Hand-over note after the visit to the toy importer.

They want a palm-sized toy quadcopter with ducted propellers and a forward-looking camera, for children and beginners who fly indoors. It is a cheap product, and cost decides most arguments. They plan on 200,000 a year.

What they need:
- It must fit a pack space of 105 x 105 x 35 mm over everything, and weigh no more than 30 g with cell and camera.
- It must hover for at least five minutes on a charge with the camera running, and still climb at half charge.
- A wall or the flat of a hand that meets it from the side must not touch the blades.
- It will fall 1 m onto hard floors and bump into furniture, and should fly on afterwards.
- It flies from their existing four-channel, 2.4 GHz, two-stick controller at up to 25 m, and sends its picture to a phone by Wi-Fi.
- It runs on one 3.7 V lithium cell. Their USB charging lead fits a keyed two-pole plug of 2.0 mm pitch, and that stays. The cell is charged in the craft or out of it, and is swapped between flights without tools.
- A parent must be able to cut the power by hand without opening anything.
- Use is in dry rooms only.

On our side, we are a plastics moulder with a small electronics line. Our presses don't reliably fill walls under about 0.7 mm in the soft plastics, or under 0.9 mm in the hard glossy ones. Final assembly is by hand, and there is no soldering at those benches.

## Design

**Weight first, then the rotors**

Everything hangs on the 30 g. I plan for 27 g with the camera, which is 0.265 N, or 0.066 N a rotor. The load cases are a five-minute hover, full throttle, a 1 m fall (0.265 J) and a push on a guard.

I estimate 2.2 A in hover: four motors at 0.5 A, the video sender at 0.16 A and a little for the logic. A 220 mAh cell then lasts 0.22 / 2.2 = 0.1 h, or 5.4 minutes if I use nine tenths of it. A 350 mAh cell would fly longer, but scaled from 6.2 g it weighs 9.9 g and takes even the planned 27 g to 30.7 g. The small cell stays.

Four rings of 37.5 mm on a 57.5 mm square give 95 x 95 mm. Filling the 105 mm with 42.5 mm rings would allow a propeller of about 37 mm instead of 32.4 mm and save 13 % of the ideal hover power. It would also lengthen every ring and arm and use up the whole pack space. At the planned 27 g five minutes is reached without it, so I stop at 95 mm. At the weight with a cell case it isn't, and the larger rings have to be taken up again.

The rings leave a 20 mm gap where they come closest. The body is therefore slim at nose and tail and 29.8 mm wide in the middle, where the rings curve away.

**Driving the propellers**

A reduction gear would need extra gears and shafts at all four corners. Brushless motors would last longer, but each needs a three-phase driver. At this price I take bought 6 x 15 mm coreless brushed motors with the propeller pressed straight on the 0.8 mm shaft. Rotors on a diagonal turn the same way, so there are two hands of propeller.

All four axes carry the same load. Hover needs about 27,500 rpm and 0.3 mN m, against 0.4 mN m continuous and 1.4 mN m stalled. Full throttle reaches about 35,000 rpm, so thrust is (35 / 27.5)² = 1.6 times the planned weight, or 1.5 times at 29.3 g. Torque rises by the same factor to 0.49 mN m, which is above the continuous rating and is for bursts only; how long the windings stand it must be worked out and set as a limit in the firmware. The lower of the motor's two bronze bushes takes about 0.11 N of thrust on its face. At the 3 mm radius of the can, the pod has 1.4 / 3 = 0.47 N of reaction to hold even when the motor stalls.

**One frame that is also the legs**

Clip-on guards would add four pieces and four joints to break. I mould tray, arms, pods and guards as one polypropylene frame, which bends where a harder plastic would crack. It parts at the lips of the ducts and opens straight, without slides. The ducts are 0.75 mm thick, just over what our presses fill.

A duct closed all the way down to the arms would be heavier. Each ring instead stands on three skirts, which leaves out about 77 x 5.4 x 0.75 mm of wall: 0.28 g a duct, 1.1 g in all. The ring itself spans 21.1 to 24 mm above the floor, and the blades turn within that height, about 0.7 mm clear at the tips. An arm and two spokes, 120 degrees apart, carry each pod.

The pods reach down to the floor and serve as feet. Each can is pressed between three crush ribs on a 5.8 mm circle, over 11 mm, down to a stop. Slots let the pod spring and let air in. A groove beside the bore is open to it, so the leads slide down with the motor and turn up into the arm. The motor plugs are already on, so nobody solders a wire.

Four cross ribs in the tray tie the root blocks of opposite arms together and help to carry the boards.

**Cell, plug and camera**

The cell lies under the tray. Loading it from the tail fails on width: the tray is about 15 mm wide at the back of the battery box, and the cell is 17 mm. So it goes in from below, behind a polypropylene door with a hook in front and a finger latch behind. A soft foam pad takes up the 2.8 mm between cell and door.

The required two-pole plug hangs under the tail, outside the box. Some 6 mm of it stands free of its socket, enough to pinch with the door shut, so it is both switch and emergency stop. A board screw sits 4.3 mm behind the socket's middle to take the push.

The cell can give 30 x 0.22 = 6.6 A, and full throttle takes about 3.5 A. A blocked motor and its shunt draw about 3.7 V / 1.55 ohm = 2.4 A, and on a fresh cell 4.2 / 1.55 = 2.7 A, above the 2.5 A rating of the plug, so the firmware stops all four after 50 ms above 1.5 A.

The flight board is 0.8 mm glass epoxy with four layers, and its outline follows the body. The video sender is a bought module in the nose, over five floor vents. Both radios have a quarter-wave wire of about 30 mm under the canopy, one in the tail and one in the nose.

The camera head sits in a small ABS housing under the nose, between two lugs of the frame. The canopy is ABS too, for its gloss. It snaps on by two long tabs that reach through the floor, where a fingertip frees them. Its mould needs two slides and the housing's one; the door's needs none.

**Putting it together**

Motors go in from above, and their plugs come up through notches into the tray. The camera comes next, because the video sender covers its screws. Then come the flight board, the sender, the plugs, the canopy and the propellers. The cell, the door and the battery plug follow from below. A motor can be changed by pulling its propeller, lifting the canopy and unplugging it. Reaching the camera means lifting the sender first.

**Against the brief**

- Size: met, 95 x 95 x 31.6 mm in 105 x 105 x 35 mm; the larger rings must leave room for tolerance.
- Mass: the pieces add up to 28.3 g, 1.3 g over plan, and a cell case of about 1 g makes it 29.3 g. Rings that fill the 105 mm add about 4 x 70 mm³ of frame, or 0.3 g, and their propellers a little more. That leaves at most 0.4 g under the limit for the leads and the small parts on the board, which are not in that sum. About 0.4 m of AWG 30 and 0.1 m of 1 mm lead alone weigh some 0.5 g, so the 30 g are missed by calculation: frame, canopy or flight board must be lightened, and the result confirmed on the scales.
- Hover time: missed by calculation with the cell case in. At 29.3 g the motors need 13 % more power than at 27 g, or 2.26 A. With 0.2 A for sender and logic that gives 0.198 / 2.46 = 0.08 h, or 4.8 minutes. Without the case it is 5.1 minutes before the leads, and above about 28.5 g the five minutes are lost. Rings that fill the 105 mm would at best take 13 % off the motors' share and bring back 5.5 minutes, less what their own weight costs; a propeller merely scaled up needs 15 % more torque and may save nothing. That weight, the propeller and the motor's speed have to be worked out, and the test must be flown with the cell case in.
- Climb at half charge: I estimate 1.4 times the planned weight, or 1.3 times at 29.3 g, to be tested.
- Blades from the side: met for a wall or flat hand resting on the rings, whose lips stand 2.5 mm outside the tips. A firm push can bend a ring against its blades, a finger can still get in under a ring, and the ducts are open above and below. The brief asks for no guard against fingers, but children fly it, so the hazard stays open: the importer must be asked whether a warning on pack and leaflet to keep fingers, hair and eyes away is enough. Closing the ducts down to the arms would cost 1.1 g and, with the cell case, take the craft to 30.4 g before its leads, so other pieces would have to be lightened.
- Falls: to be tested. I estimate that a foot gives 0.75 mm a newton, so the belly touches after 4.4 mm. Four feet store 4 x ½ x 4.4² / 0.75 = 52 mJ by then, a fall of 0.2 m. From 1 m, the battery box, the door with its foam and the camera housing, which hangs just as low, take the rest; whether they can has to be worked out with the foam that the cell case leaves.
- Bumps: to be tested, and the guards are the weak spot. About 2 N may bend one by up to 4 mm, far more than the tip gap, and a hard crash goes beyond that. A ring that held 2 N within the 0.7 mm would still take up only 0.7 mJ, a bump at about 0.2 m/s, so rings and blades must survive touching. If either breaks in the test it must be thickened, for which neither the 30 g nor the hover time, as they stand, leave anything.
- Controller, 25 m reach and phone picture: to be tested.
- Charging plug and swap without tools: the plug is keyed, two-pole and of 2.0 mm pitch, and within reach with the cell in or out, but such plugs differ by make, so the importer must confirm that the lead fits BT2.0. The swap is met, by finger latch and plug.
- Cell: missed as long as it is a bare pouch that a child can reach.
- Cutting power by hand: met, at the plug, with 6 mm to grip outside the shut door.
- Dry rooms: met; there are no seals.
- Thin walls: missed at the blades' edges, which are about 0.2 mm thick, so the propellers must be bought from a moulder who fills such edges. The canopy's grooves are 0.4 mm deep and leave about 0.95 mm; at 0.5 mm they would leave 0.85 mm, too little for ABS. The camera housing's mouth flares by only 0.08 mm and keeps 0.9 mm, where a flare of 0.3 mm would leave 0.7 mm. The ducts' lips end at 0.7 mm, since 0.55 mm might not fill.
- No bench soldering: met, as motors, cell and sender come to the bench with their plugs on.
- Cost: not costed; pieces, moulds and assembly must be priced for 200,000 a year before release.

I accept brushes that wear, and blades thicker than I would like, so that more than one moulder can fill them. The tool-free door also lets a child reach a bare pouch cell. The cell must come in a hard case with its leads at the rear, since walls of 0.7 mm halve the foam's 2.8 mm, where the leads now run. The ribs of box and door must make way for its width of 18.4 mm, 0.8 mm more than now fits, and its length of 26.9 mm runs into the stops and the taper at the back of the box. The room left for the cell to swell must be checked: a tenth of its thickness, 0.75 mm, would leave only 0.65 mm for the foam. The toy rules of each country of sale must be checked before the moulds are cut, since some may demand a screw or closer guards.

The model that follows has neither the case nor the larger rings yet. Next:

1. Cell case and larger rings: no release before both.
2. Mass, hover time, falls and bumps with the cell case in: these hold up release too.
3. A moulder for the propellers, before their moulds are cut, and the costing, propellers included.

design.py (build123d, millimetres) builds the pieces and their assembly, and ends with product, the parts list, where each made piece names the folder of its shop programs. Its other words: bodies: what moves as one, the first standing still; joins: how the copies of a body hold; joints: a tree, each at 0 in the pose drawn; flexible: thin and springy; cables: drawn only; order: each copy with the way it comes from, and how far; show: about six seconds of the product at work; yearly: how many are made in a year; spec: the ratings, loads, sizes and flows of such a product; turn: leaves its place by turning; drives: what moves each axis; balances: it walks, flies, swims or balances. Part 1 of 2:

FILE: design.py
"""Palm-sized ducted toy quadcopter. Nose toward -y, feet on z = 0, origin under the middle of the motor square."""
import functools
import math

from build123d import *


# ---- Layout
SIDE = 95
LIP_R = 18.75
ROTOR = SIDE / 2 - LIP_R
ARM_ANGLE = 30  # from the cross axis; arm and spokes are 120 degrees apart
BLADE_ANGLES = (0, -6.5, 0, 0)
DRAFT = 0.6
SLOPE = math.tan(math.radians(DRAFT))
ROUND_SLOPE = math.tan(math.radians(1))  # on curved walls
WALL = 0.8
PLAY = 0.2
UNDER = 15.7  # underside of tray, blocks, arms, spokes and skirts
FLOOR = UNDER + WALL
SEAM = 20

# ---- Canopy. Rows: y, half width at the seam, x and z of the shoulder, x and z of the channel's floor edge
ROWS = [
    (-36, 5.1, 4.4, 26.7, 1.7, 25.3),
    (-30, 7.5, 6.5, 28.2, 2.4, 27.1),
    (-25, 9.3, 8.1, 29.0, 3.1, 28.3),
    (-20, 10.9, 9.5, 29.5, 3.8, 29.2),
    (-15, 12.2, 10.7, 29.7, 4.6, 29.8),
    (-10, 13.4, 11.7, 29.7, 5.4, 30.1),
    (-5, 14.3, 12.7, 29.6, 6.1, 30.1),
    (0, 14.9, 13.3, 29.4, 6.3, 30.1),
    (5, 13.6, 12.0, 29.7, 5.7, 30.1),
    (10, 10.9, 9.3, 30.2, 4.5, 30.1),
    (15, 8.7, 7.2, 30.4, 3.3, 29.8),
    (20, 7.2, 5.9, 30.1, 2.4, 29.1),
    (25, 6.1, 5.0, 29.3, 1.8, 28.1),
    (30, 5.3, 4.5, 28.3, 1.4, 27.0),
    (35, 4.8, 4.1, 27.2, 1.1, 25.8),
    (39, 4.6, 3.9, 26.2, 1.0, 24.8),
]
BANK_W, BANK_H = 1.35, 1.5
FLOOR_CROWN, WING_CROWN = 0.02, 0.011  # rise over the square of the span
NOSE, NOSE_LEAN = -35.7, 0.8
TAIL, TAIL_LEAN = 38.4, 1.3
END_H = 7.2  # height over which nose and tail lean
END_R = 40  # nose and tail are slightly round in plan
SHELL = 0.95  # ABS needs a wall of 0.9
GROOVE_W, GROOVE_DEPTH = 0.65, 0.4
BEAD_W, BEAD_T = 2.2, 0.4  # backs each groove inside
GROOVES = [(-16.1, 4.5, -11.6, 11.4), (-9.9, 5.4, -5.4, 12.6), (17.2, 2.9, 19.4, 6.0)]  # y and x at the floor edge, y and x at the shoulder
GUIDE_Y, GUIDE_INSET, LIP_DROP = -1, WALL + PLAY, 1.2
TAB_W, TAB_T, TAB_INSET, TAB_Z = 4.2, 0.95, 3, 13.6  # free from the roof down: 9 mm long, strained 0.9 %
EYE_W, EYE_Z, EYE_H = 1.8, UNDER - 0.1, 2.6
BARB_BITE, BARB_H = 0.5, 2

# ---- Ducts, spokes, arms and root blocks, measured from the rotor's axis along the arm
LIP_Z, LIP_W, LIP_EDGE = 24, 0.7, 0.35
THROAT_R, THROAT_Z = 16.75, 21.1
BELL_R, BELL_Z = 17.2, 22.7
SKIRT_R = 16
DUCT_T = 0.75  # PP needs a wall of 0.7
SPOKE_SKIRT = (3.2, 4.3)  # half width at the foot and at the duct
ARM_SKIRT = (6.0, 6.7)
SKIRT_BLEND, SKIRT_CORNER = 1.5, 0.6
SPOKE_W, SPOKE_TOP, SPOKE_BLEND = 2.4, 17.6, 1.7
ARM_W, WAY_W = 2.8, 1.35
ARM_GAP = (7, 8.3)
ARM_WINDOW = (12, 15.2)
ARM_TAB_L, ARM_TAB_W = 2.2, 0.75
BLOCK_W, BLOCK_TOP, BLOCK_RIM, BLOCK_REACH = 9.2, 22.5, 23, 26
RIM_W = 0.9
BLOCK_WALL = 1.3
BLOCK_GAP, RIM_GAP = 0.5, PLAY  # to the canopy
NOTCH_W = 4.2  # a motor plug goes through in one straight push from below
CROSS_RIB_YS, CROSS_RIB_T = (-22.5, -14.4, 12.8, 20.6), 1.1  # where the blocks' side walls meet the tray

# ---- Pods
POD_R, POD_TOP = 4.1, 19
FOOT_Z, HEEL_Z, NUB_R = 4.2, 1.1, 1.25
SLOT_W, SLOT_TOP, SLOT_IN = 1.5, 11.3, 2.75
SLOT_TURNS, PORT_Z = (45, 135, 225, 315), 2.8
RIB_OUT, RIB_R, RIB_Z = 5.75, 3.2, 1.5
WELL_R = 2
POD_BORE = 5.95  # at the seat
CRUSH_RIBS, GRIP_D, GRIP_L = (75, 180, 285), 5.8, 11  # press fit for a 6 mm can

# ---- Battery box, door and cheeks
BOX_Z, BOX_X, BOX_FRONT, BOX_KNEE = 4.4, 11.2, -17.5, 7.6
BOX_REAR, BOX_REAR_X = 18.3, 7.1
GUSSET_YS, GUSSET_T, GUSSET_FOOT = (-10.4, 4.2), 0.9, 0.55
CELL_RIB_YS = (-11, 3)
FRONT_STOP_X, REAR_STOP_X, CELL_PLAY = 5.5, 7.6, 0.3
DOOR_T, DOOR_LIFT = 1, 0.3  # the door can be pushed that far past its catches
DOOR_RIB_H = 3
HOOK_W, FRONT_SILL = 4.6, 6
LATCH_W, LATCH_BITE, REAR_SILL, LATCH_TOP = 7, 0.6, 12.4, 14.8
LATCH_RAKE = 12  # a load on the door draws the latch in
BUTTON_W, BUTTON_Z, BUTTON_PROUD = 3, (8.9, 10.3), 0.8
FINGER_W, FINGER_Z, FINGER_LEAD = 10.4, 10.8, 0.5
DOOR_VENT_X, DOOR_VENT = 8, (14, 1)
VENT_Y, VENT, VENT_PITCH, VENTS = -28.8, (3, 1.2), 2.2, 5  # in the nose's floor
CHEEK_X, CHEEK_Y, CHEEK_Z, CHEEK_R = (6.7, 8.9), (-25.8, -19.8), 5.9, 2.2

# ---- Camera
CAM_W, CAM_FRONT, CAM_Z, CAM_R = 12.4, -27, 4.4, 1.5
CAM_REAR = -20.2  # leaves the head 0.5 of play on its way in
CAM_WALL, CAM_LEAD = 1.05, 0.08  # the mouth keeps 0.9
PANEL_W, PANEL_H, PANEL_RISE = 10.4, 9, 0.7
LENS_D, LENS_Z = 5, 9.6
GLASS_D, GLASS_T = 4.4, 0.6
HEAD_W, HEAD_T = 8, 2.4
EAR_X, EAR_Y, EAR_H = 3.9, -19.4, 4.8
RIBBON_W, RIBBON_SLOT = 5, 1.2
SENDER, SENDER_Y = (11, 18, 0.8), -21.7
SENDER_SCREW_X = 3.8
SHIELD, SHIELD_Y = (9, 7.5, 1.3), -20.2
RIBBON_SOCKET, RIBBON_MOUTH = (RIBBON_W + 1, 2.8, 0.9), -27.4
VIDEO_AERIAL = [(4.3, -29.3, 0), (4.3, -29.3, 4.8), (6.5, -18.5, 6.6), (-8.2, -18.5, 6.6)]  # a quarter wave, z over the sender
HEAD_PAD = (10, 8.3, 3)  # squeezed to 2.2

# ---- Propeller. Stations: radius, half chord in plan, rise from the trailing to the leading edge
PROP_R = 16.2  # 0.7 clear of the duct
STATIONS = [(1, 1.3, 1.8), (4, 1.85, 2), (7, 2.4, 2.1), (10, 2.85, 2), (13, 3.1, 1.9), (16.7, 3.1, 1.7)]
TIP_CORNER = 1.8
BLADE_Z, CAMBER = 22.5, 0.4
BLADE_T = 0.75  # so that more than one moulder can fill it
AEROFOIL = [(-1, 0.25), (-0.8, 0.75), (-0.5, 0.97), (0, 1), (0.5, 1), (0.85, 0.82), (1, 0.25)]  # a tapered tail and a round nose: place along the chord, share of the thickness
HUB_R, HUB_Z, HUB_TOP = 1.85, 20.3, 25.2
HUB_BAND = (21.1, 23.9)
HUB_BORE, HUB_GRIP = 0.79, 0.74  # in the bore and over its three crush ribs: press fit for a 0.8 mm shaft
HUB_VENT = 0.5

# ---- Motor: coreless 6 x 15
MOTOR_D, MOTOR_L, SHAFT_D, SHAFT_OUT = 6, 15, 0.8, 4.5
COLLAR_D, COLLAR_H = 1.9, 0.6
CAN_T, CAP_H = 0.3, 2.2
MAGNET_D, MAGNET_L, BUSH_D, BUSH_L = 4.2, 10.4, 1.5, 1.2
CUP_D, CUP_T, AIR = 5.1, 0.3, 0.2
COMMUTATOR_D, COMMUTATOR_L = 1.3, 1.4
MOTOR_SEAT = POD_TOP - MOTOR_L
LEAD_D = 0.5

# ---- Flight board, plugs and cell
BOARD_Z, BOARD_T = 20, 0.8
BOARD_EDGE = [(10.8, -11.8), (12.2, -6), (12.6, -2), (12.6, 2), (10.4, 8), (8.3, 12.3), (4.2, 13.3), (4.2, 27), (3.4, 32.6)]
BOARD_SCREWS = [(10.7, -1), (-10.7, -1), (0, 30.3)]  # the last takes the push on the battery plug
REST_D = 1.5  # under each motor socket
SCREW_D, SCREW_L, SCREW_HEAD, SCREW_HEAD_H = 1.4, 4, 2.7, 1.15
PILOT_D, CLEAR_D, BOSS_D = 1.1, 1.6, 3.1
FRONT_SOCKET, REAR_SOCKET, CAMERA_SOCKET = (7.8, -9.3), (7, 7.5), (0, -9.3)
PICO_PITCH, PICO_END, PICO_L, PICO_H, PICO_MATED = 1.2, 1.5, 4.5, 1.4, 1.55  # Pico-EZmate 1.2 mm, mated from above
PICO_WALL, PICO_FLOOR, PICO_KEY = 0.6, 0.25, 0.7
POWER_SOCKET = (0, 26)  # under the tail, outside the battery box
BT_PITCH, BT_END, BT_W, BT_H, BT_MATED = 2, 2, 3.6, 6, 12.2  # BT2.0 keyed plug, 2.0 mm pitch
HOUSING_T, PLUG_GRIP = 0.45, 0.04
AERIAL = [(0, 15.6, 0), (0, 15.6, 7), (2.8, 33, 3.2), (-2.6, 33, 3.2)]  # a quarter wave, z over the board
AERIAL_D = 0.5
CELL_T, CELL_W, CELL_L, CELL_TAPE = 7.5, 17, 25.5, 3.5
CELL_FRONT = -15.2
PAD, PAD_Y = (10, 16, 4), -1  # under the cell, which it cushions in a fall; squeezed to 2.8
POWER_D = 1

UP = (Align.CENTER, Align.CENTER, Align.MIN)
DOWN = (Align.CENTER, Align.CENTER, Align.MAX)
BOARD_TOP = BOARD_Z + BOARD_T
HEAD_FRONT = CAM_FRONT + CAM_WALL
HEAD_BACK = HEAD_FRONT + HEAD_T
DOOR_FRONT, DOOR_REAR = BOX_FRONT + WALL + PLAY, BOX_REAR - WALL - PLAY
DOOR_TOP, CELL_Z = BOX_Z + DOOR_T, UNDER - CELL_T
SENDER_TOP, SENDER_FRONT = BOARD_Z + SENDER[2], SENDER_Y - SENDER[1] / 2
SENDER_SCREWS = [(side * SENDER_SCREW_X, CROSS_RIB_YS[1]) for side in (1, -1)]
ENDS = ((NOSE, 1), (TAIL, -1))  # each end of the body, and the way inward from it
PLUG_Z = BOARD_TOP + (PICO_FLOOR + PICO_MATED) / 2
RIBBON_Y = HEAD_BACK - RIBBON_SLOT / 2 - 0.4
WAY_Z = (FLOOR + POD_TOP - WALL) / 2


def both(*points):
    """The points and their mirror images across the centre line."""
    return [(side * p[0], *p[1:]) for p in points for side in (1, -1)]


def symmetric(half):
    """A closed outline from its right half."""
    return [*half, *[(-x, y) for x, y in reversed(half)]]


def box(x0, x1, y0, y1, z0, z1):
    return Solid.make_box(x1 - x0, y1 - y0, z1 - z0, Plane((x0, y0, z0)))


def drafted(outline, z0, z1, taper=DRAFT):
    """The outline at z0 drawn up or down to z1, narrowing on its way."""
    with BuildPart() as body:
        with BuildSketch(Plane.XY.offset(z0)):
            Polygon(*outline, align=None)
        extrude(amount=abs(z1 - z0), dir=(0, 0, math.copysign(1, z1 - z0)), taper=taper)
    return body.part


def turned(*profile):
    with BuildPart() as body:
        with BuildSketch(Plane.XZ):
            Polygon(*profile, align=None)
        revolve(axis=Axis.Z)
    return body.part


def pilot_hole():
    """For a 1.4 mm tapping screw through a 0.8 mm wall, down from z = 0, with a lead-in."""
    depth = SCREW_L - WALL + 0.55
    return turned((0, 0), (CLEAR_D / 2, 0), (PILOT_D / 2 + 0.03, -0.3), (PILOT_D / 2 - 0.03, -depth), (0, -depth))


def oblong(x0, x1, y0, y1):
    return [(x0, y0), (x1, y0), (x1, y1), (x0, y1)]


def on_rotors(shape):
    """Four copies of what is drawn about a rotor's axis with its arm along +x."""
    rear = Location((-ROTOR, ROTOR), -ARM_ANGLE) * shape
    pair = [rear, rear.mirror(Plane.YZ)]
    return pair + [Rot(0, 0, 180) * copy for copy in pair]


def flank(k):
    """How much wider than a wall is thick it measures across the craft at row k."""
    a, b = ROWS[max(k - 1, 0)], ROWS[min(k + 1, len(ROWS) - 1)]
    return math.hypot(1, (b[1] - a[1]) / (b[0] - a[0]))


@functools.cache
def seam_line(inset):
    return Edge.make_spline([Vector(row[1] - inset * flank(k), row[0]) for k, row in enumerate(ROWS)])


def half_width(y, inset=0):
    """Half the body's width at y, that far inside the seam."""
    low, high = 0, 1
    for _ in range(30):
        middle = (low + high) / 2
        low, high = (middle, high) if seam_line(inset).position_at(middle).Y < y else (low, middle)
    return seam_line(inset).position_at(low).X


def plan(inset, z):
    """The body's outline at height z, that far inside the seam."""
    line = seam_line(inset)
    with BuildSketch() as outline:
        with BuildLine():
            add([line, line.mirror(Plane.YZ)])
            for end in (line @ 0, line @ 1):
                Line(end, (-end.X, end.Y))
        make_face()
        with BuildLine():
            ends = [(16, NOSE + inset + END_R - math.sqrt(END_R**2 - 16**2)), (16, TAIL - inset - END_R + math.sqrt(END_R**2 - 16**2))]
            for (x, y), tip in zip(ends, (NOSE + inset, TAIL - inset)):
                ThreePointArc((x, y), (0, tip), (-x, y))
            Line(*ends)
            Line(*[(-x, y) for x, y in ends])
        make_face(mode=Mode.INTERSECT)
    return Pos(0, 0, z) * outline.face()


def tray_body(inset0, z0, inset1, z1):
    return Solid.make_loft([plan(inset0, z0).outer_wire(), plan(inset1, z1).outer_wire()], ruled=True)


def along_wall(y, width, profile):
    """A strip that follows the side wall at y, on both sides; the profile's points are (inset, z)."""
    middle, run = half_width(y), half_width(y + 0.5) - half_width(y - 0.5)
    corner = lambda inset, z, along: (middle + run * along - inset * math.hypot(1, run), y + along, z)
    strip = Solid.make_loft([Wire.make_polygon([corner(inset, z, way * (width / 2 + SLOPE * (z - UNDER))) for inset, z in profile]) for way in (-1, 1)], ruled=True)
    return [strip, strip.mirror(Plane.YZ)]


# ---------------------------------------------------------------- Canopy
def canopy_section(k, inset, drop):
    """Row k: side wall, crowned wing, bank and crowned channel floor, that far under the skin."""
    y, seam, shoulder_x, shoulder_z, floor_x, floor_z = ROWS[k]
    across = inset * flank(k)
    rim = Vector(seam - across, y, SEAM - drop)
    shoulder = Vector(shoulder_x - 0.85 * across, y, shoulder_z - 0.85 * inset)
    bank = Vector(floor_x + BANK_W + 0.35 * inset, y, floor_z + BANK_H - 1.08 * inset)
    foot = Vector(floor_x + 0.35 * inset, y, floor_z - 1.12 * inset)
    belly = Vector(rim.X - 0.1 * (seam - shoulder_x), y, (rim.Z + shoulder.Z) / 2)
    wing = (shoulder + bank) / 2 + Vector(0, 0, 2 * WING_CROWN * (shoulder.X - bank.X) ** 2)
    crown = Vector(0, y, foot.Z + 2 * FLOOR_CROWN * foot.X**2)
    left = lambda p: Vector(-p.X, p.Y, p.Z)
    runs = [(rim, belly, shoulder), (shoulder, wing, bank), (bank, foot)]
    runs += [(foot, crown, left(foot))] + [[left(p) for p in reversed(run)] for run in reversed(runs)] + [(left(rim), rim)]
    return Wire([Edge.make_bezier(*run) for run in runs])


def end_caps(inset):
    """What lies beyond the leaning, slightly round nose and tail."""
    caps = []
    for tip, lean, way in ((NOSE, NOSE_LEAN, -1), (TAIL, TAIL_LEAN, 1)):
        with BuildPart() as cap:
            with BuildSketch(Plane.YZ):
                with BuildLine():
                    face = [(way * (END_R - inset - lean * (0.3 * t + 0.7 * t * abs(t))), SEAM + END_H * t) for t in (-0.2, 0.5, 1.2)]
                    ThreePointArc(*face)
                    Polyline(face[2], (way * (END_R + 5), face[2][1]), (way * (END_R + 5), face[0][1]), face[0])
                make_face()
            revolve(axis=Axis.Z, revolution_arc=40)
        caps.append(Location((0, tip - way * END_R), -20) * cap.part)
    return caps


@functools.cache
def canopy_body(inset=0, drop=0):
    """The solid under the canopy's skin, that far in and reaching that far below the seam."""
    return Solid.make_loft([canopy_section(k, inset, drop) for k in range(len(ROWS))]).cut(*end_caps(inset))


def canopy_middle(inset, drop):
    """The same without nose and tail, where the grooves lie."""
    return Solid.make_loft([canopy_section(k, inset, drop) for k in range(2, len(ROWS) - 2)])


def groove_bands(width):
    """Three upright bands across the canopy, swept back over the wings; they widen upward for draft."""
    bands = []
    for floor_y, floor_x, side_y, side_x in GROOVES:
        line = [(floor_x, floor_y), (side_x, side_y), (side_x + 4, side_y)]
        line = [(-x, y) for x, y in reversed(line)] + line
        with BuildPart() as band:
            for z in (SEAM - 3, SEAM + 13):
                half = width / 2 + SLOPE * (z - SEAM - 6)
                with BuildSketch(Plane.XY.offset(z)):
                    Polygon(*[(x, y - half) for x, y in line], *[(x, y + half) for x, y in reversed(line)], align=None)
            loft(ruled=True)
        bands.append(band.part)
    return Part() + bands


def across_end(end, width, profile):
    """A strip on the centre line at the nose or tail; the profile's points are (inset, z)."""
    tip, inward = end
    with BuildPart() as strip:
        with BuildSketch(Plane.YZ):
            Polygon(*[(tip + inward * inset, z) for inset, z in profile], align=None)
        extrude(amount=width / 2, both=True)
    return strip.part


def tab_profile(front, tip):
    """A blade that hangs from the roof down to tip, that far inside the seam, with a lead-in."""
    back, top = front + TAB_T, SEAM + 12
    return [(front, tip + 0.8), (front + 0.4, tip), (back, tip), (back + SLOPE * (top - tip), top), (front - SLOPE * (top - tip), top)]


def snap_eye(end, start):
    """The opening in a snap tab that the tray's barb drops into, from that inset on."""
    return across_end(end, EYE_W, oblong(start, TAB_INSET + TAB_T + 0.3, EYE_Z, EYE_Z + EYE_H))


def canopy_tabs():
    """Side guides, end lips and two snap tabs. The tabs reach through the floor, where a fingertip presses one inward to free the canopy."""
    guide = [*tab_profile(GUIDE_INSET, SEAM - LIP_DROP)[:-1], (0.3, SEAM + 12), (0.3, SEAM), (GUIDE_INSET - SLOPE, SEAM)]
    with BuildPart() as blades:
        add([across_end(end, TAB_W + 1, tab_profile(TAB_INSET, TAB_Z)) for end in ENDS])
        with BuildSketch(Plane.XZ):
            Polygon(*symmetric([(TAB_W / 2 - 0.5, TAB_Z), (TAB_W / 2, TAB_Z + 1), (TAB_W / 2 + 20 * SLOPE, TAB_Z + 21)]), align=None)
        extrude(amount=SIDE / 2, both=True, mode=Mode.INTERSECT)
        add([snap_eye(end, 0) for end in ENDS], mode=Mode.SUBTRACT)
    with BuildPart() as tabs:
        add(blades.part)
        add(along_wall(GUIDE_Y, TAB_T, guide))
        add([across_end(end, TAB_T, guide) for end in ENDS])
        add(canopy_body(SHELL / 2, 0).fuse(box(-16, 16, NOSE, TAIL, TAB_Z, SEAM)), mode=Mode.INTERSECT)
    return tabs.part


@functools.cache
def make_canopy():
    with BuildPart() as canopy:
        add(canopy_body())
        add(groove_bands(GROOVE_W) - canopy_middle(GROOVE_DEPTH, 1), mode=Mode.SUBTRACT)
        beads = groove_bands(BEAD_W) - canopy_middle(SHELL + BEAD_T, 2)
        add(canopy_body(SHELL, 1) - beads, mode=Mode.SUBTRACT)
        add(canopy_tabs())
    return canopy.part


# ---------------------------------------------------------------- Frame
def duct_core():
    """The air inside a duct: a cone that opens into a bell mouth."""
    with BuildPart() as air:
        with BuildSketch(Plane.XZ):
            with BuildLine():
                Polyline((LIP_R - LIP_W, LIP_Z), (0, LIP_Z), (0, UNDER), (SKIRT_R, UNDER), (THROAT_R, THROAT_Z))
                ThreePointArc((THROAT_R, THROAT_Z), (BELL_R, BELL_Z), (LIP_R - LIP_W, LIP_Z))
            make_face()
        revolve(axis=Axis.Z)
    return air.part


def skirt(foot, neck):
    """One of the three tongues by which a duct stands on its spokes and arm, seen along +x."""
    with BuildPart() as tongue:
        with BuildSketch(Plane.YZ.offset(SKIRT_R - 3)) as outline:
            Polygon(*symmetric([(foot, UNDER), (neck, THROAT_Z + 0.05), (neck + 3, THROAT_Z + 0.05), (neck + 3, THROAT_Z + 1)]), align=None)
            corners = outline.vertices()
            fillet([v for v in corners if abs(abs(v.X) - neck) < 0.01], SKIRT_BLEND)
            fillet(outline.vertices().group_by(Axis.Y)[0], SKIRT_CORNER)
        extrude(amount=6)
    return tongue.part


def duct():
    with BuildPart() as gaps:
        Cylinder(LIP_R + 1, THROAT_Z, align=UP)
        add(skirt(*ARM_SKIRT), mode=Mode.SUBTRACT)
        with PolarLocations(0, 2, 120, 240):
            add(skirt(*SPOKE_SKIRT), mode=Mode.SUBTRACT)
    with BuildPart() as ring:
        with BuildSketch(Plane.XZ):
            with BuildLine():
                Polyline((LIP_R, LIP_Z - LIP_EDGE), (LIP_R, LIP_Z), (0, LIP_Z), (0, UNDER), (SKIRT_R + DUCT_T, UNDER), (THROAT_R + DUCT_T, THROAT_Z))
                ThreePointArc((THROAT_R + DUCT_T, THROAT_Z), (BELL_R + DUCT_T - 0.05, BELL_Z - 0.25), (LIP_R, LIP_Z - LIP_EDGE))
            make_face()
        revolve(axis=Axis.Z)
        add(gaps.part, mode=Mode.SUBTRACT)
        # Root block: two side walls and a roof, open below
        add(drafted(oblong(SKIRT_R - 1, BLOCK_REACH, -BLOCK_W / 2, BLOCK_W / 2), BLOCK_RIM, UNDER))
        add(box(SKIRT_R - 1, BLOCK_REACH, -BLOCK_W / 2, BLOCK_W / 2, BLOCK_RIM, LIP_Z - LIP_EDGE) & Solid.make_cylinder(LIP_R, LIP_Z))  # fills the nook under the lip
        sunk, inside = BLOCK_W / 2 - RIM_W, BLOCK_W / 2 - BLOCK_WALL
        add(box(SKIRT_R, BLOCK_REACH + 1, -sunk, sunk, BLOCK_TOP, LIP_Z) - Solid.make_cylinder(LIP_R, LIP_Z), mode=Mode.SUBTRACT)
        hollow = drafted(oblong(SKIRT_R - 1, BLOCK_REACH + 1, -inside - 0.05, inside + 0.05), UNDER, BLOCK_TOP - WALL)
        add(hollow - Solid.make_cone(SKIRT_R + DUCT_T, THROAT_R + DUCT_T + 0.14, THROAT_Z + 1 - UNDER, Plane.XY.offset(UNDER)), mode=Mode.SUBTRACT)
        add(duct_core(), mode=Mode.SUBTRACT)
    return ring.part


def pod_room():
    """The motor's bore with its lead-in, the well under it and the way up for its leads."""
    r, mouth = POD_BORE / 2, POD_BORE / 2 + (SLOPE + ROUND_SLOPE) / 2 * MOTOR_L
    with BuildPart() as way:
        add(drafted(oblong(0, RIB_OUT - DUCT_T, -WAY_W / 2, WAY_W / 2), FLOOR, RIB_Z + DUCT_T, 0.5))
        fillet(way.edges().filter_by(Axis.Y).group_by(Axis.Z)[0].sort_by(Axis.X)[-1], RIB_R - DUCT_T)
        with BuildSketch(Plane.XZ):
            Polygon((0, RIB_Z + DUCT_T), (WELL_R - 0.3, RIB_Z + DUCT_T), (WELL_R, MOTOR_SEAT), (r, MOTOR_SEAT), (mouth, POD_TOP - 0.4), (mouth + 0.15, POD_TOP), (0, POD_TOP), align=None)
        revolve(axis=Axis.Z)
        # Ports from the well to the foot of each slot let air under the motor
        port = drafted(oblong(0, SLOT_IN + 0.1, -SLOT_W / 2, SLOT_W / 2), MOTOR_SEAT, PORT_Z)
        add([Rot(0, 0, turn) * port for turn in SLOT_TURNS])
        # Crush ribs grip the can like a knurl and hold it upright in the drafted bore
        crest, lands = GRIP_D / 2, ((MOTOR_SEAT - 0.1, 0.17), (MOTOR_SEAT + GRIP_L, 0.04))
        ridge = [Wire.make_polygon([(crest, half, z), (crest, -half, z), (r + 0.3, -half - 0.25, z), (r + 0.3, half + 0.25, z)]) for z, half in lands]
        rib = Solid.make_loft([*ridge, Vertex(r + 0.25, 0, MOTOR_SEAT + GRIP_L + 2)], ruled=True)
        add([Rot(0, 0, turn) * rib for turn in CRUSH_RIBS], mode=Mode.SUBTRACT)
    return way.part


def pod_slots():
    """Four slots let the pod spring round the can."""
    half, flare, shoulder = SLOT_W / 2, SLOT_W / 2 + SLOPE * SLOT_TOP, SLOT_TOP - SLOT_W / 2
    with BuildPart() as slot:
        with BuildSketch(Plane.YZ.offset(SLOT_IN)):
            with BuildLine():
                Polyline((half, shoulder), (flare, 0), (-flare, 0), (-half, shoulder))
                ThreePointArc((half, shoulder), (0, SLOT_TOP), (-half, shoulder))
            make_face()
        extrude(amount=POD_R - SLOT_IN + 0.1)
    return [Rot(0, 0, turn) * slot.part for turn in SLOT_TURNS]


def spoke():
    with BuildPart() as bar:
        with BuildSketch(Plane.XZ):
            with BuildLine():
                root = POD_R - 0.1
                Polyline((root + SPOKE_BLEND, UNDER), (SKIRT_R + 0.35, UNDER), (SKIRT_R + 0.6, SPOKE_TOP), (root - 0.7, SPOKE_TOP), (root - 0.7, UNDER - SPOKE_BLEND), (root - 0.2, UNDER - SPOKE_BLEND))
                RadiusArc((root - 0.2, UNDER - SPOKE_BLEND), (root + SPOKE_BLEND, UNDER), SPOKE_BLEND + 0.3)
            make_face()
        extrude(amount=SPOKE_W / 2, both=True)
        add(spoke_groove(), mode=Mode.SUBTRACT)
    return bar.part


def spoke_groove():
    """Cores a spoke out from below"""
    return box(POD_R + SPOKE_BLEND + 0.3, SKIRT_R - 0.4, -0.5, 0.5, UNDER, SPOKE_TOP - WALL)


def arm_tunnels():
    """The closed stretches of the lead way under the arm's roof."""
    return [box(start, end, -WAY_W / 2, WAY_W / 2, UNDER, POD_TOP - WALL) for start, end in ((ARM_GAP[1], ARM_WINDOW[0]), (ARM_WINDOW[1], LIP_R))]


def pod_and_arm():
    with BuildPart() as pod:
        with BuildSketch(Plane.XZ):
            with BuildLine():
                waist = POD_R - ROUND_SLOPE * (UNDER - FOOT_Z)
                Polyline((waist, FOOT_Z), (POD_R, UNDER), (POD_R - ROUND_SLOPE * (POD_TOP - UNDER), POD_TOP), (0, POD_TOP), (0, 0), (NUB_R / 2, 0))
                RadiusArc((NUB_R / 2, 0), (NUB_R, HEEL_Z), -1.2)
                TangentArc((waist, FOOT_Z), (NUB_R, HEEL_Z), tangent=(-ROUND_SLOPE, -1))
            make_face()
        revolve(axis=Axis.Z)
        # Hollow rib for the leads
        with BuildPart() as rib:
            add(drafted(oblong(0, RIB_OUT, -ARM_W / 2, ARM_W / 2), UNDER, RIB_Z, 0.5))
            fillet(rib.edges().filter_by(Axis.Y).group_by(Axis.Z)[0].sort_by(Axis.X)[-1], RIB_R)
        add(drafted(oblong(0, SKIRT_R + 0.55, -ARM_W / 2, ARM_W / 2), UNDER, POD_TOP, 0.5))
        with PolarLocations(0, 2, 120, 240):
            add(spoke())
        add(pod_room(), mode=Mode.SUBTRACT)
        add(pod_slots(), mode=Mode.SUBTRACT)
        # Lead way: open on top, then through a side gap to the underside, where a tab holds the leads
        add(box(0, ARM_GAP[0], -WAY_W / 2, WAY_W / 2, FLOOR, POD_TOP), mode=Mode.SUBTRACT)
        add(box(*ARM_GAP, -WAY_W / 2, ARM_W, UNDER, POD_TOP), mode=Mode.SUBTRACT)
        add(box(*ARM_WINDOW, -WAY_W / 2, WAY_W / 2, UNDER, POD_TOP), mode=Mode.SUBTRACT)
        middle = sum(ARM_WINDOW) / 2
        add(box(middle - ARM_TAB_L / 2, middle + ARM_TAB_L / 2, -WAY_W / 2 - 0.2, ARM_TAB_W - WAY_W / 2, UNDER, FLOOR))
    return pod.part


@functools.cache
def rotor_bay():
    """Duct, spokes, pod, arm and root block of one rotor."""
    with BuildPart() as bay:
        add(duct())
        add(pod_and_arm())
        add(arm_tunnels(), mode=Mode.SUBTRACT)
    return bay.part


def box_outline(inset):
    """The battery box in plan, that far inside its foot."""
    with BuildSketch() as outline:
        Polygon(*symmetric([(BOX_X, BOX_FRONT), (BOX_X, BOX_KNEE), (BOX_REAR_X, BOX_REAR)]), align=None)
        if inset:
            offset(amount=-inset, kind=Kind.INTERSECTION)
    return [(v.X, v.Y) for v in (edge @ 0 for edge in outline.wire().order_edges())]


def cheek_profile(inset):
    with BuildSketch(Plane.YZ) as side:
        front, rear, lean = CHEEK_Y[0] + inset, CHEEK_Y[1] - inset, SLOPE * (UNDER - CHEEK_Z)
        top = FLOOR if inset else UNDER
        Polygon((front - lean, top), (front, CHEEK_Z + inset), (rear, CHEEK_Z + inset), (rear + lean, top), align=None)
        fillet(side.vertices().group_by(Axis.Y)[0], CHEEK_R - inset)
    return side.sketch


def cheeks(inset=0):
    """The two round lugs beside the camera, or with an inset their pockets."""
    lean = SLOPE * (UNDER - CHEEK_Z)
    inner, outer = CHEEK_X[0] - 0.2 * bool(inset), CHEEK_X[1] - inset
    with BuildPart() as lug:
        extrude(cheek_profile(inset), amount=BOX_X, dir=(1, 0, 0))
        add(drafted(oblong(inner - lean, outer + lean, NOSE, 0), FLOOR, CHEEK_Z - 1), mode=Mode.INTERSECT)
    return [lug.part, lug.part.mirror(Plane.YZ)]


def sill_windows():
    """Openings in the box's end walls, on whose sills the door hooks."""
    ends = ((BOX_FRONT + WALL / 2, HOOK_W, FRONT_SILL), (BOX_REAR - WALL / 2, LATCH_W, REAR_SILL - 1))
    front, rear = (drafted(oblong(-width / 2 - 0.3, width / 2 + 0.3, y - 0.9, y + 0.9), FLOOR, sill) for y, width, sill in ends)
    return [front, rear - Location((0, BOX_REAR - WALL, REAR_SILL), (-LATCH_RAKE, 0, 0)) * box(-LATCH_W, LATCH_W, -2, 2, -2, 0)]


def finger_notch():
    """In the box's rear wall, for the latch's button and the cell's leads beside it. Its roof has a lead-in for the latch."""
    inner = BOX_REAR - WALL
    with BuildPart() as notch:
        add(drafted(oblong(-FINGER_W / 2, FINGER_W / 2, inner - WALL, BOX_REAR + WALL), BOX_Z, FINGER_Z))
        fillet(notch.edges().filter_by(Axis.Y).group_by(Axis.Z)[-1], 1.5)
        with BuildSketch(Plane.YZ):
            Polygon((inner + FINGER_LEAD, FINGER_Z), (inner - FINGER_LEAD, FINGER_Z + 3 * FINGER_LEAD), (inner - FINGER_LEAD, FINGER_Z), align=None)
        extrude(amount=LATCH_W / 2 + 0.3, both=True)
    return notch.part


def snap_windows():
    """Openings through the tray's floor, with room for the canopy's tabs to spring."""
    room = oblong(TAB_INSET - PLAY, TAB_INSET + TAB_T + BARB_BITE + 2 * PLAY, UNDER, FLOOR)
    return [across_end(end, TAB_W + 4 * PLAY, room) for end in ENDS]


def lead_notches():
    """Notches in the tray's wall inside the root blocks, down to the floor; the cooling air leaves by them too."""
    room = tray_body(1.5 * WALL, UNDER, 1.5 * WALL, LIP_Z)
    return [notch - room for notch in on_rotors(box(LIP_R - 0.5, BLOCK_REACH + 1, -NOTCH_W / 2, NOTCH_W / 2, FLOOR, SEAM))]


def cheek_pockets():
    """They core the cheeks out from above, either side of the first cross rib."""
    y = CROSS_RIB_YS[0]
    web = drafted(oblong(-BOX_X, BOX_X, y - CROSS_RIB_T / 2, y + CROSS_RIB_T / 2), FLOOR, CHEEK_Z, -DRAFT)
    return [solid for pocket in cheeks(WALL) for solid in (pocket - web).solids()]


def cross_ribs():
    """They tie the side walls of each root block to those of the block opposite, and carry the boards."""
    room = tray_body(WALL / 2, UNDER, WALL / 2, LIP_Z)
    return [drafted(oblong(-16, 16, y - CROSS_RIB_T / 2, y + CROSS_RIB_T / 2), FLOOR, BOARD_Z) & room for y in CROSS_RIB_YS]


@functools.cache
def tray():
    with BuildPart() as hull:
        lean = ROUND_SLOPE * (SEAM - UNDER)
        add(tray_body(lean, UNDER, 0, SEAM))
        add(tray_body(WALL + lean, FLOOR, WALL, SEAM), mode=Mode.SUBTRACT)
        # Battery box with its gussets, the ribs that centre the cell, and its stops
        rise, foot = SLOPE * (UNDER - BOX_Z), DOOR_TOP + DOOR_LIFT
        add(drafted(box_outline(-rise), UNDER, BOX_Z))
        add(drafted(box_outline(WALL), BOX_Z, UNDER), mode=Mode.SUBTRACT)
        for side in (1, -1):
            for y in GUSSET_YS:
                ends = [(half_width(y, 0.5), GUSSET_T / 2 + rise, UNDER), (BOX_X + GUSSET_FOOT, GUSSET_T / 2, BOX_Z)]
                add(Solid.make_loft([Wire.make_polygon([(side * u, v, z) for u, v in oblong(BOX_X - 0.3, x, y - half, y + half)]) for x, half, z in ends], ruled=True))
            for y in CELL_RIB_YS:
                span = sorted((side * (CELL_W / 2 + CELL_PLAY), side * (BOX_X - 0.3)))
                add(drafted(oblong(*span, y - 0.46, y + 0.46), UNDER, foot + DOOR_RIB_H))
            add(drafted(oblong(side * FRONT_STOP_X - 0.46, side * FRONT_STOP_X + 0.46, BOX_FRONT + 0.3, CELL_FRONT - CELL_PLAY), UNDER, foot))
            stop = CELL_FRONT + CELL_L + CELL_PLAY
            add(drafted(oblong(*sorted((side * REAR_STOP_X, side * BOX_X)), stop, stop + 0.92), UNDER, foot + DOOR_RIB_H) & drafted(box_outline(WALL / 2), BOX_Z, FLOOR))
        add([*sill_windows(), finger_notch()], mode=Mode.SUBTRACT)
        # Cheeks, and the rib that pilots the camera housing
        add(cheeks())
        add(cheek_pockets(), mode=Mode.SUBTRACT)
        reach, back = CAM_W / 2 - CAM_WALL - PLAY, CAM_REAR - CAM_WALL - PLAY
        add(drafted(oblong(-reach, reach, back - 1.1, back), UNDER, LENS_Z + HEAD_W / 2 + PLAY, 5))
        # Barbs for the canopy
        add(snap_windows(), mode=Mode.SUBTRACT)
        crest = TAB_INSET + BARB_BITE
        barb = [(WALL / 2, UNDER), (crest, UNDER), (crest, UNDER + 0.5), (TAB_INSET - PLAY - 0.1, UNDER + BARB_H), (WALL / 2, UNDER + BARB_H)]
        add([across_end(end, EYE_W - 2 * PLAY, barb) for end in ENDS])
        # Cross ribs, and bosses and rests for the boards
        add(cross_ribs())
        with Locations(*[(x, y, FLOOR) for x, y in BOARD_SCREWS + SENDER_SCREWS]):
            Cone(BOSS_D / 2 + 0.07, BOSS_D / 2, BOARD_Z - FLOOR, align=UP)
        with Locations(*[(x, y, FLOOR) for x, y in both(FRONT_SOCKET, REAR_SOCKET)]):
            Cone(REST_D / 2 + 0.07, REST_D / 2, BOARD_Z - FLOOR, align=UP)
        with Locations(*[(x, y, BOARD_Z) for x, y in BOARD_SCREWS + SENDER_SCREWS]):
            add(pilot_hole(), mode=Mode.SUBTRACT)
        # Openings in the floor: vents for the video sender, camera screws, ribbon, battery socket
        with BuildSketch(Plane.XY.offset(UNDER)):
            with Locations((0, VENT_Y)):
                with GridLocations(VENT_PITCH, 1, VENTS, 1):
                    SlotOverall(*VENT, rotation=90)
            with Locations(*both((EAR_X, EAR_Y))):
                Circle(CLEAR_D / 2)
            with Locations((0, RIBBON_Y)):
                SlotOverall(RIBBON_W + 1, RIBBON_SLOT)
            with Locations(POWER_SOCKET):
                RectangleRounded(BT_PITCH + 2 * BT_END + 0.6, BT_W + 0.6, 0.4)
        extrude(amount=WALL, mode=Mode.SUBTRACT)
    return hull.part


@functools.cache
def make_frame():
    inside = BLOCK_W / 2 - BLOCK_WALL + 0.06
    with BuildPart() as roofs:
        add(on_rotors(box(LIP_R - 1, BLOCK_REACH + 1, -inside, inside, SEAM, LIP_Z)))
        add(tray_body(-BLOCK_GAP, SEAM, -BLOCK_GAP, BLOCK_TOP + 0.6), mode=Mode.INTERSECT)
    with BuildPart() as frame:
        add(on_rotors(rotor_bay()))
        add(tray_body(WALL / 2, UNDER - 1, WALL / 2, SEAM), mode=Mode.SUBTRACT)
        add(tray_body(-RIM_GAP, SEAM, -RIM_GAP, LIP_Z), mode=Mode.SUBTRACT)
        add(roofs.part, mode=Mode.SUBTRACT)
        add(tray())
        add(lead_notches(), mode=Mode.SUBTRACT)
    return frame.part


# ---------------------------------------------------------------- Door and camera housing
def make_battery_door():
    """Closes the battery box from below: a hook in front, and behind a latch whose button stands out of the wall"""
    front, rear = DOOR_FRONT, DOOR_REAR
    lean = SLOPE * (REAR_SILL - BOX_Z)
    with BuildPart() as door:
        with BuildSketch(Plane.XY.offset(BOX_Z)) as plate:
            Polygon(*box_outline(WALL + PLAY), align=None)
            fillet(plate.vertices(), 0.6)
            with Locations(*both((DOOR_VENT_X, PAD_Y))):
                SlotOverall(*DOOR_VENT, rotation=90, mode=Mode.SUBTRACT)
        extrude(amount=DOOR_T)
        # Side ribs run right back to the latch, so that the cell's weight can't bow the door and tip the latch out
        with BuildSketch(Plane.XY.offset(DOOR_TOP)):
            Polygon(*box_outline(WALL + PLAY + 0.05), align=None)
            Polygon(*box_outline(2 * WALL + PLAY + 0.05), align=None, mode=Mode.SUBTRACT)
            Polygon(*oblong(-BOX_X, BOX_X, front + 0.9, rear - 0.9), align=None, mode=Mode.INTERSECT)
        extrude(amount=DOOR_RIB_H, taper=DRAFT)
        with BuildSketch(Plane.YZ):
            nose, seat = BOX_FRONT + 0.05, FRONT_SILL
            Polygon((front, DOOR_TOP), (front + WALL, DOOR_TOP), (front + WALL, seat + WALL), (nose, seat + WALL), (nose, seat + 0.2), (nose + 0.3, seat), (front, seat), align=None)
        extrude(amount=HOOK_W / 2, both=True)
        with BuildSketch(Plane.YZ):
            root, neck = rear - 2 * lean, rear - lean
            tip = neck + PLAY + LATCH_BITE
            seat = lambda y: REAR_SILL - (y - BOX_REAR + WALL) * math.tan(math.radians(LATCH_RAKE))
            Polygon((root - WALL, DOOR_TOP), (root, DOOR_TOP), (neck, seat(neck)), (tip, seat(tip)), (tip, seat(tip) + 0.4), (neck - WALL + 0.3, LATCH_TOP), (neck - WALL + 0.02, LATCH_TOP), align=None)
        extrude(amount=LATCH_W / 2, both=True)
        # 3 N on the button frees the latch. It stands in a gap of the barb, so that the mould needs no slide
        face, (low, high) = BOX_REAR + BUTTON_PROUD, BUTTON_Z
        with BuildSketch(Plane.YZ):
            Polygon((root, high), (face, high), (face, LATCH_TOP), (root - 0.05, LATCH_TOP), align=None)
        extrude(amount=BUTTON_W / 2, both=True, mode=Mode.SUBTRACT)
        add(box(-BUTTON_W / 2, BUTTON_W / 2, root - WALL / 2, face, low, high))
        roots = [edge for edge in door.edges().filter_by(Axis.X) if abs(edge.center().Z - DOOR_TOP) < 0.01]
        fillet([edge for edge in roots if min(abs(edge.center().Y - y) for y in (front + WALL, root - WALL)) < 0.01], WALL / 2)
    return door.part


def camera_room():
    with BuildPart() as room:
        add(drafted(oblong(CAM_WALL - CAM_W / 2, CAM_W / 2 - CAM_WALL, HEAD_FRONT - 0.06, CAM_REAR - CAM_WALL), UNDER, LENS_Z - HEAD_PAD[1] / 2))
        fillet(room.edges().filter_by(Axis.Y).group_by(Axis.Z)[0], CAM_R - CAM_WALL)
        mouth = oblong(CAM_WALL - CAM_W / 2 - CAM_LEAD, CAM_W / 2 - CAM_WALL + CAM_LEAD, HEAD_FRONT - 0.06 - CAM_LEAD, CAM_REAR - CAM_WALL + CAM_LEAD)
        add(drafted(mouth, UNDER, UNDER - 2 * CAM_LEAD, 30))
    return room.part

def make_camera_housing():
    with BuildPart() as housing:
        add(drafted(oblong(-CAM_W / 2, CAM_W / 2, CAM_FRONT, CAM_REAR), UNDER, CAM_Z))
        fillet(housing.edges().filter_by(Axis.Y).group_by(Axis.Z)[0], CAM_R)
        with BuildSketch(Plane.XZ.offset(-CAM_FRONT - 0.3)):
            with Locations((0, CAM_Z + 0.9 + PANEL_H / 2)):
                RectangleRounded(PANEL_W, PANEL_H, CAM_R)
        extrude(amount=PANEL_RISE + 0.3)
        fillet(housing.faces().sort_by(Axis.Y)[0].edges(), 0.4)
        with Locations(*both((EAR_X, EAR_Y, UNDER))):
            Cone(BOSS_D / 2, BOSS_D / 2 + 0.08, EAR_H, align=DOWN)
        for x, y in both((EAR_X, EAR_Y)):
            add(drafted(oblong(x - 1, x + 1, CAM_REAR - 0.5, y), UNDER, UNDER - EAR_H))
        add(camera_room(), mode=Mode.SUBTRACT)
        with Locations(*both((EAR_X, EAR_Y, UNDER))):
            add(pilot_hole(), mode=Mode.SUBTRACT)
        with BuildSketch(Plane.XZ.offset(-HEAD_FRONT - 0.5)):
            with Locations((0, LENS_Z)):
                Circle(LENS_D / 2 + 0.1)
        extrude(amount=3, mode=Mode.SUBTRACT)
    return housing.part


# ---------------------------------------------------------------- Propellers
def camber_point(station, hand, along, lift=0):
    """On a blade's section, from its trailing edge at -1 to its leading edge at 1; hand 1 turns anticlockwise from above."""
    r, half, rise = station
    return Vector(r, hand * half * along, BLADE_Z + rise / 2 * along + CAMBER * half / 3 * (1 - along**2) + lift)


def camber_line(station, hand):
    return [camber_point(station, hand, along) for along in (-1, 0, 1)]


def blade(hand):
    with BuildPart() as vane:
        sections = []
        for station in STATIONS:
            steep = math.hypot(1, station[2] / (2 * station[1]))
            upper, lower = ([camber_point(station, hand, along, way * steep * share * BLADE_T / 2) for along, share in AEROFOIL] for way in (1, -1))
            sections.append(Face(Wire([Edge.make_spline(upper), Edge.make_line(upper[-1], lower[-1]), Edge.make_spline(lower[::-1]), Edge.make_line(lower[0], upper[0])])))
        loft(sections)
        with BuildSketch(Plane.XY.offset(HUB_Z)) as tip:
            Rectangle(2 * PROP_R + 2, 2 * STATIONS[-1][1] + 0.2)
            Circle(PROP_R, mode=Mode.INTERSECT)
            fillet(tip.vertices().filter_by(lambda v: abs(v.Y) > 1), TIP_CORNER)
        extrude(amount=HUB_TOP - HUB_Z, mode=Mode.INTERSECT)
    return vane.part


def propeller(hand):
    with BuildPart() as prop:
        with BuildSketch(Plane.XZ):
            with BuildLine():
                bore, stop = HUB_BORE / 2, POD_TOP + SHAFT_OUT  # the shaft's end stops the hub clear of the motor's collar
                Polyline((HUB_R, HUB_BAND[1]), (HUB_R, HUB_BAND[0]), (HUB_R - 0.35, HUB_Z), (bore + 0.2, HUB_Z), (bore, HUB_Z + 0.3),
                         (bore, stop), (HUB_VENT / 2, stop), (HUB_VENT / 2, HUB_TOP), (bore + 0.3, HUB_TOP))
                TangentArc((HUB_R, HUB_BAND[1]), (bore + 0.3, HUB_TOP), tangent=(-0.05, 1))
            make_face()
        revolve(axis=Axis.Z)
        with Locations((0, 0, stop)):
            with PolarLocations(HUB_GRIP / 2 + 0.1, 3):
                Box(0.2, 0.4, stop - HUB_Z - 0.4, align=DOWN)
        with PolarLocations(0, 2):
            add(blade(hand))
    return prop.part


def make_propeller_a():
    """Anticlockwise from above: front right and rear left."""
    return propeller(1)


def make_propeller_b():
    """Clockwise from above: front left and rear right."""
    return propeller(-1)


# ---------------------------------------------------------------- Motor: the can's front face lies on z = 0
MAGNET_END = -CAN_T - 0.5 - MAGNET_L
CUP_FLOOR = MAGNET_END - AIR


def make_motor_can():
    r, neck = MOTOR_D / 2, BUSH_D / 2
    with BuildPart() as can:
        add(turned((neck, COLLAR_H), (COLLAR_D / 2, COLLAR_H), (COLLAR_D / 2, 0), (r, 0), (r, -MOTOR_L), (r - CAN_T, -MOTOR_L), (r - CAN_T, -CAN_T),
                   (COLLAR_D / 2, -CAN_T), (COLLAR_D / 2, MAGNET_END), (neck, MAGNET_END)))  # with the sleeve that carries magnet and bushes
        fillet([e for e in can.edges().filter_by(GeomType.CIRCLE) if abs(e.radius - r) < 0.01 and abs(e.arc_center.Z) < 0.01], 0.2)
    return can.part


def make_motor_magnet():
    with BuildPart() as magnet:
        with Locations((0, 0, MAGNET_END)):
            Cylinder(MAGNET_D / 2, MAGNET_L, align=UP)
        Hole(COLLAR_D / 2)
    return magnet.part


def make_motor_bush():
    with BuildPart() as bush:
        Cylinder(BUSH_D / 2, BUSH_L, align=UP)
        Hole(SHAFT_D / 2 + 0.02)
    return bush.part


def make_motor_shaft():
    with BuildPart() as shaft:
        with Locations((0, 0, SHAFT_OUT)):
            Cylinder(SHAFT_D / 2, SHAFT_OUT + MOTOR_L - 1, align=DOWN)
        chamfer(shaft.edges().group_by(Axis.Z)[-1], 0.1)
    return shaft.part


def make_motor_winding():
    """The copper cup on its hub, with the commutator."""
    r, hub = CUP_D / 2, CUP_FLOOR - 0.7
    return turned((SHAFT_D / 2, CUP_FLOOR), (r - CUP_T, CUP_FLOOR), (r - CUP_T, -1), (r, -1), (r, hub), (COMMUTATOR_D / 2, hub), (COMMUTATOR_D / 2, hub - COMMUTATOR_L), (SHAFT_D / 2, hub - COMMUTATOR_L))


def make_motor_cap():
    """The plastic end cap with its two brushes."""
    with BuildPart() as cap:
        with Locations((0, 0, -MOTOR_L)):
            Cylinder(MOTOR_D / 2 - CAN_T, CAP_H + 0.4, align=UP)
        with Locations((0, 0, 0.95 - MOTOR_L)):
            Cylinder(MOTOR_D / 2 - CAN_T - 0.6, CAP_H, align=UP, mode=Mode.SUBTRACT)
        with Locations((0, 0, CAP_H - MOTOR_L - 0.2)):
            with PolarLocations(COMMUTATOR_D / 2 + 0.08, 2):
                with Locations((0, 0.8)):
                    Box(0.1, 2.8, 0.5)
    return cap.part


# ---------------------------------------------------------------- Electrics
def make_flight_board():
    with BuildPart() as board:
        with BuildSketch() as outline:
            Polygon(*symmetric(BOARD_EDGE), align=None)
            fillet(outline.vertices(), 1)
            with Locations(*BOARD_SCREWS):
                Circle(CLEAR_D / 2, mode=Mode.SUBTRACT)
        extrude(amount=BOARD_T)
    return board.part


def pico_pocket(poles, grip=0):
    """The plug's outline, with a keyed corner; its leads leave toward -y."""
    half, end = (poles - 1) * PICO_PITCH / 2 + PICO_END - PICO_WALL + grip / 2, PICO_L / 2 - PICO_WALL / 2 + grip / 2
    return [(-half, -end), (half, -end), (half, end), (PICO_KEY - half, end), (-half, end - PICO_KEY)]


def socket(poles):
    """A flat header that stands on z = 0, open above, with a notch for the leads; its contacts are left out"""
    span = (poles - 1) * PICO_PITCH
    with BuildPart() as header:
        Box(span + 2 * PICO_END, PICO_L, PICO_H, align=UP)
        with BuildSketch(Plane.XY.offset(PICO_FLOOR)):
            Polygon(*pico_pocket(poles), align=None)
        extrude(amount=PICO_H, mode=Mode.SUBTRACT)
        with Locations((0, -PICO_L / 2, PLUG_Z - BOARD_TOP - LEAD_D / 2 - 0.05)):
            Box(span + LEAD_D + 0.2, 2 * PICO_WALL, PICO_H, align=UP, mode=Mode.SUBTRACT)
    return header.part


def plug(poles):
    """The crimp housing in that header; its contacts are left out"""
    with BuildPart() as housing:
        with BuildSketch(Plane.XY.offset(PICO_FLOOR)):
            Polygon(*pico_pocket(poles, PLUG_GRIP), align=None)
        extrude(amount=PICO_MATED - PICO_FLOOR)
        chamfer(housing.edges().group_by(Axis.Z)[0], 0.15)
    return housing.part


def make_motor_socket():
    return socket(2)


def make_motor_plug():
    return plug(2)


def make_camera_socket():
    return socket(3)


def make_camera_plug():
    return plug(3)


def make_battery_socket():
    """A shrouded header that stands on z = 0, with a keyway in one wall; its pins are left out"""
    length = BT_PITCH + 2 * BT_END
    with BuildPart() as header:
        Box(length, BT_W, BT_H, align=UP)
        with Locations((0, 0, 1)):
            Box(length - 2 * HOUSING_T, BT_W - 2 * HOUSING_T, BT_H, align=UP, mode=Mode.SUBTRACT)
        with Locations((0, BT_W / 2, 2)):
            Box(1.2, 2 * HOUSING_T + 0.1, BT_H, align=UP, mode=Mode.SUBTRACT)
    return header.part


def make_battery_plug():
    """The housing in that header, with its key and grip flange; its contacts are left out"""
    length, width = BT_PITCH + 2 * BT_END, BT_W - 2 * HOUSING_T + PLUG_GRIP
    with BuildPart() as housing:
        with Locations((0, 0, 1)):
            Box(length - 2 * HOUSING_T + PLUG_GRIP, width, BT_MATED - 1, align=UP)
        chamfer(housing.edges().group_by(Axis.Z)[0], 0.3)
        with Locations((0, 0, BT_MATED)):
            Box(length, width, 0.6, align=DOWN)
        with Locations((0, BT_W / 2 - HOUSING_T, 2.2)):
            Box(1, 2 * HOUSING_T - 0.1, BT_H - 2.2, align=UP)
    return housing.part


def wire_aerial(corners):
    with BuildPart() as wire:
        with BuildLine() as path:
            FilletPolyline(*corners, radius=3 * AERIAL_D)
        with BuildSketch(Plane(origin=corners[0])):
            Circle(AERIAL_D / 2)
        sweep(path=path.line)
    return wire.part


def make_aerial():
    """For the control radio, in the tail."""
    return wire_aerial(AERIAL)


def make_video_aerial():
    """For the video sender, under the nose's roof, clear of the flight board and the cell."""
    return wire_aerial(VIDEO_AERIAL)


def make_cell():
    with BuildPart() as cell:
        with Locations((0, (CELL_L + CELL_TAPE) / 2)):
            Box(CELL_W, CELL_L - CELL_TAPE, CELL_T, align=UP)
        fillet(cell.edges(), 1.2)
    return cell.part


def make_cell_end():
    """The taped end with the tabs and the protection board."""
    with BuildPart() as end:
        with Locations((0, CELL_TAPE / 2, CELL_T / 2)):
            Box(CELL_W - 1.5, CELL_TAPE, CELL_T - 3)
        fillet(end.faces().sort_by(Axis.Y)[0].edges(), 0.6)
    return end.part


def make_cell_pad():
    with BuildPart() as pad:
        with BuildSketch():
            RectangleRounded(*PAD[:2], 1.5)
        extrude(amount=PAD[2])
    return pad.part


def make_camera_pad():
    """Keeps the camera head against the housing's front wall."""
    with BuildPart() as pad:
        with BuildSketch():
            RectangleRounded(*HEAD_PAD[:2], 1.5)
        extrude(amount=HEAD_PAD[2])
    return pad.part


def make_video_sender():
    """The camera's Wi-Fi board, with its shield and ribbon socket on top and two screw holes."""
    with BuildPart() as sender:
        with BuildSketch():
            RectangleRounded(*SENDER[:2], 1)
            with Locations(*[(x, y - SENDER_Y) for x, y in SENDER_SCREWS]):
                Circle(CLEAR_D / 2, mode=Mode.SUBTRACT)
        extrude(amount=SENDER[2])
        with Locations((0, SHIELD_Y - SENDER_Y, SENDER[2])):
            Box(*SHIELD, align=UP)
        with Locations((0, RIBBON_MOUTH - SENDER_Y, SENDER[2])):
            Box(*RIBBON_SOCKET, align=(Align.CENTER, Align.MIN, Align.MIN))
    return sender.part


BARREL_L = CAM_WALL + PANEL_RISE - 0.1


def make_camera_head():
    """Sensor block and lens barrel; it looks along +z from the block's face."""
    with BuildPart() as head:
        Box(HEAD_W, HEAD_W, HEAD_T, align=DOWN)
        chamfer(head.edges().filter_by(Axis.Z), 0.6)
        Cylinder(LENS_D / 2, BARREL_L, align=UP)
        chamfer(head.edges().group_by(Axis.Z)[-1], 0.15)
        with Locations((0, 0, BARREL_L)):
            Hole(GLASS_D / 2 + 0.02, GLASS_T)
    return head.part


def make_camera_lens():
    """A dome inside three stepped rings, all below the barrel's rim."""
    r, rim = GLASS_D / 2, GLASS_T - 0.05
    with BuildPart() as lens:
        with BuildSketch(Plane.XZ):
            with BuildLine():
                rings = [(r - 0.25 * n, rim - 0.15 * (n // 2)) for n in range(6)]
                Polyline((0, rim - 0.05), (0, 0), (r, 0), *rings)
                TangentArc((0, rim - 0.05), rings[-1], tangent=(1, 0))
            make_face()
        revolve(axis=Axis.Z)
    return lens.part


def make_screw():
    with BuildPart() as screw:
        r = SCREW_D / 2
        add(turned((0, -SCREW_L), (0.15, -SCREW_L), (r, 1.1 - SCREW_L), (r, 0), (SCREW_HEAD / 2, 0), (SCREW_HEAD / 2, 0.65), (0.95, SCREW_HEAD_H), (0, SCREW_HEAD_H)))
        with Locations((0, 0, SCREW_HEAD_H)):
            for turn in (0, 90):
                Box(1.5, 0.35, 0.7, rotation=(0, 0, turn), align=DOWN, mode=Mode.SUBTRACT)
    return screw.part


# Rotors in the order of their copies: name, side (+1 left), end (+1 rear)
ROTORS = [("front left", 1, -1), ("front right", -1, -1), ("rear right", -1, 1), ("rear left", 1, 1)]
MOTOR_PLACES = [Pos(side * ROTOR, end * ROTOR, POD_TOP) for _, side, end in ROTORS]
PROP_PLACES = [Location((side * ROTOR, end * ROTOR), angle) for (_, side, end), angle in zip(ROTORS, BLADE_ANGLES)]
SOCKET_PLACES = [(side * (REAR_SOCKET if end > 0 else FRONT_SOCKET)[0], (REAR_SOCKET if end > 0 else FRONT_SOCKET)[1]) for _, side, end in ROTORS]
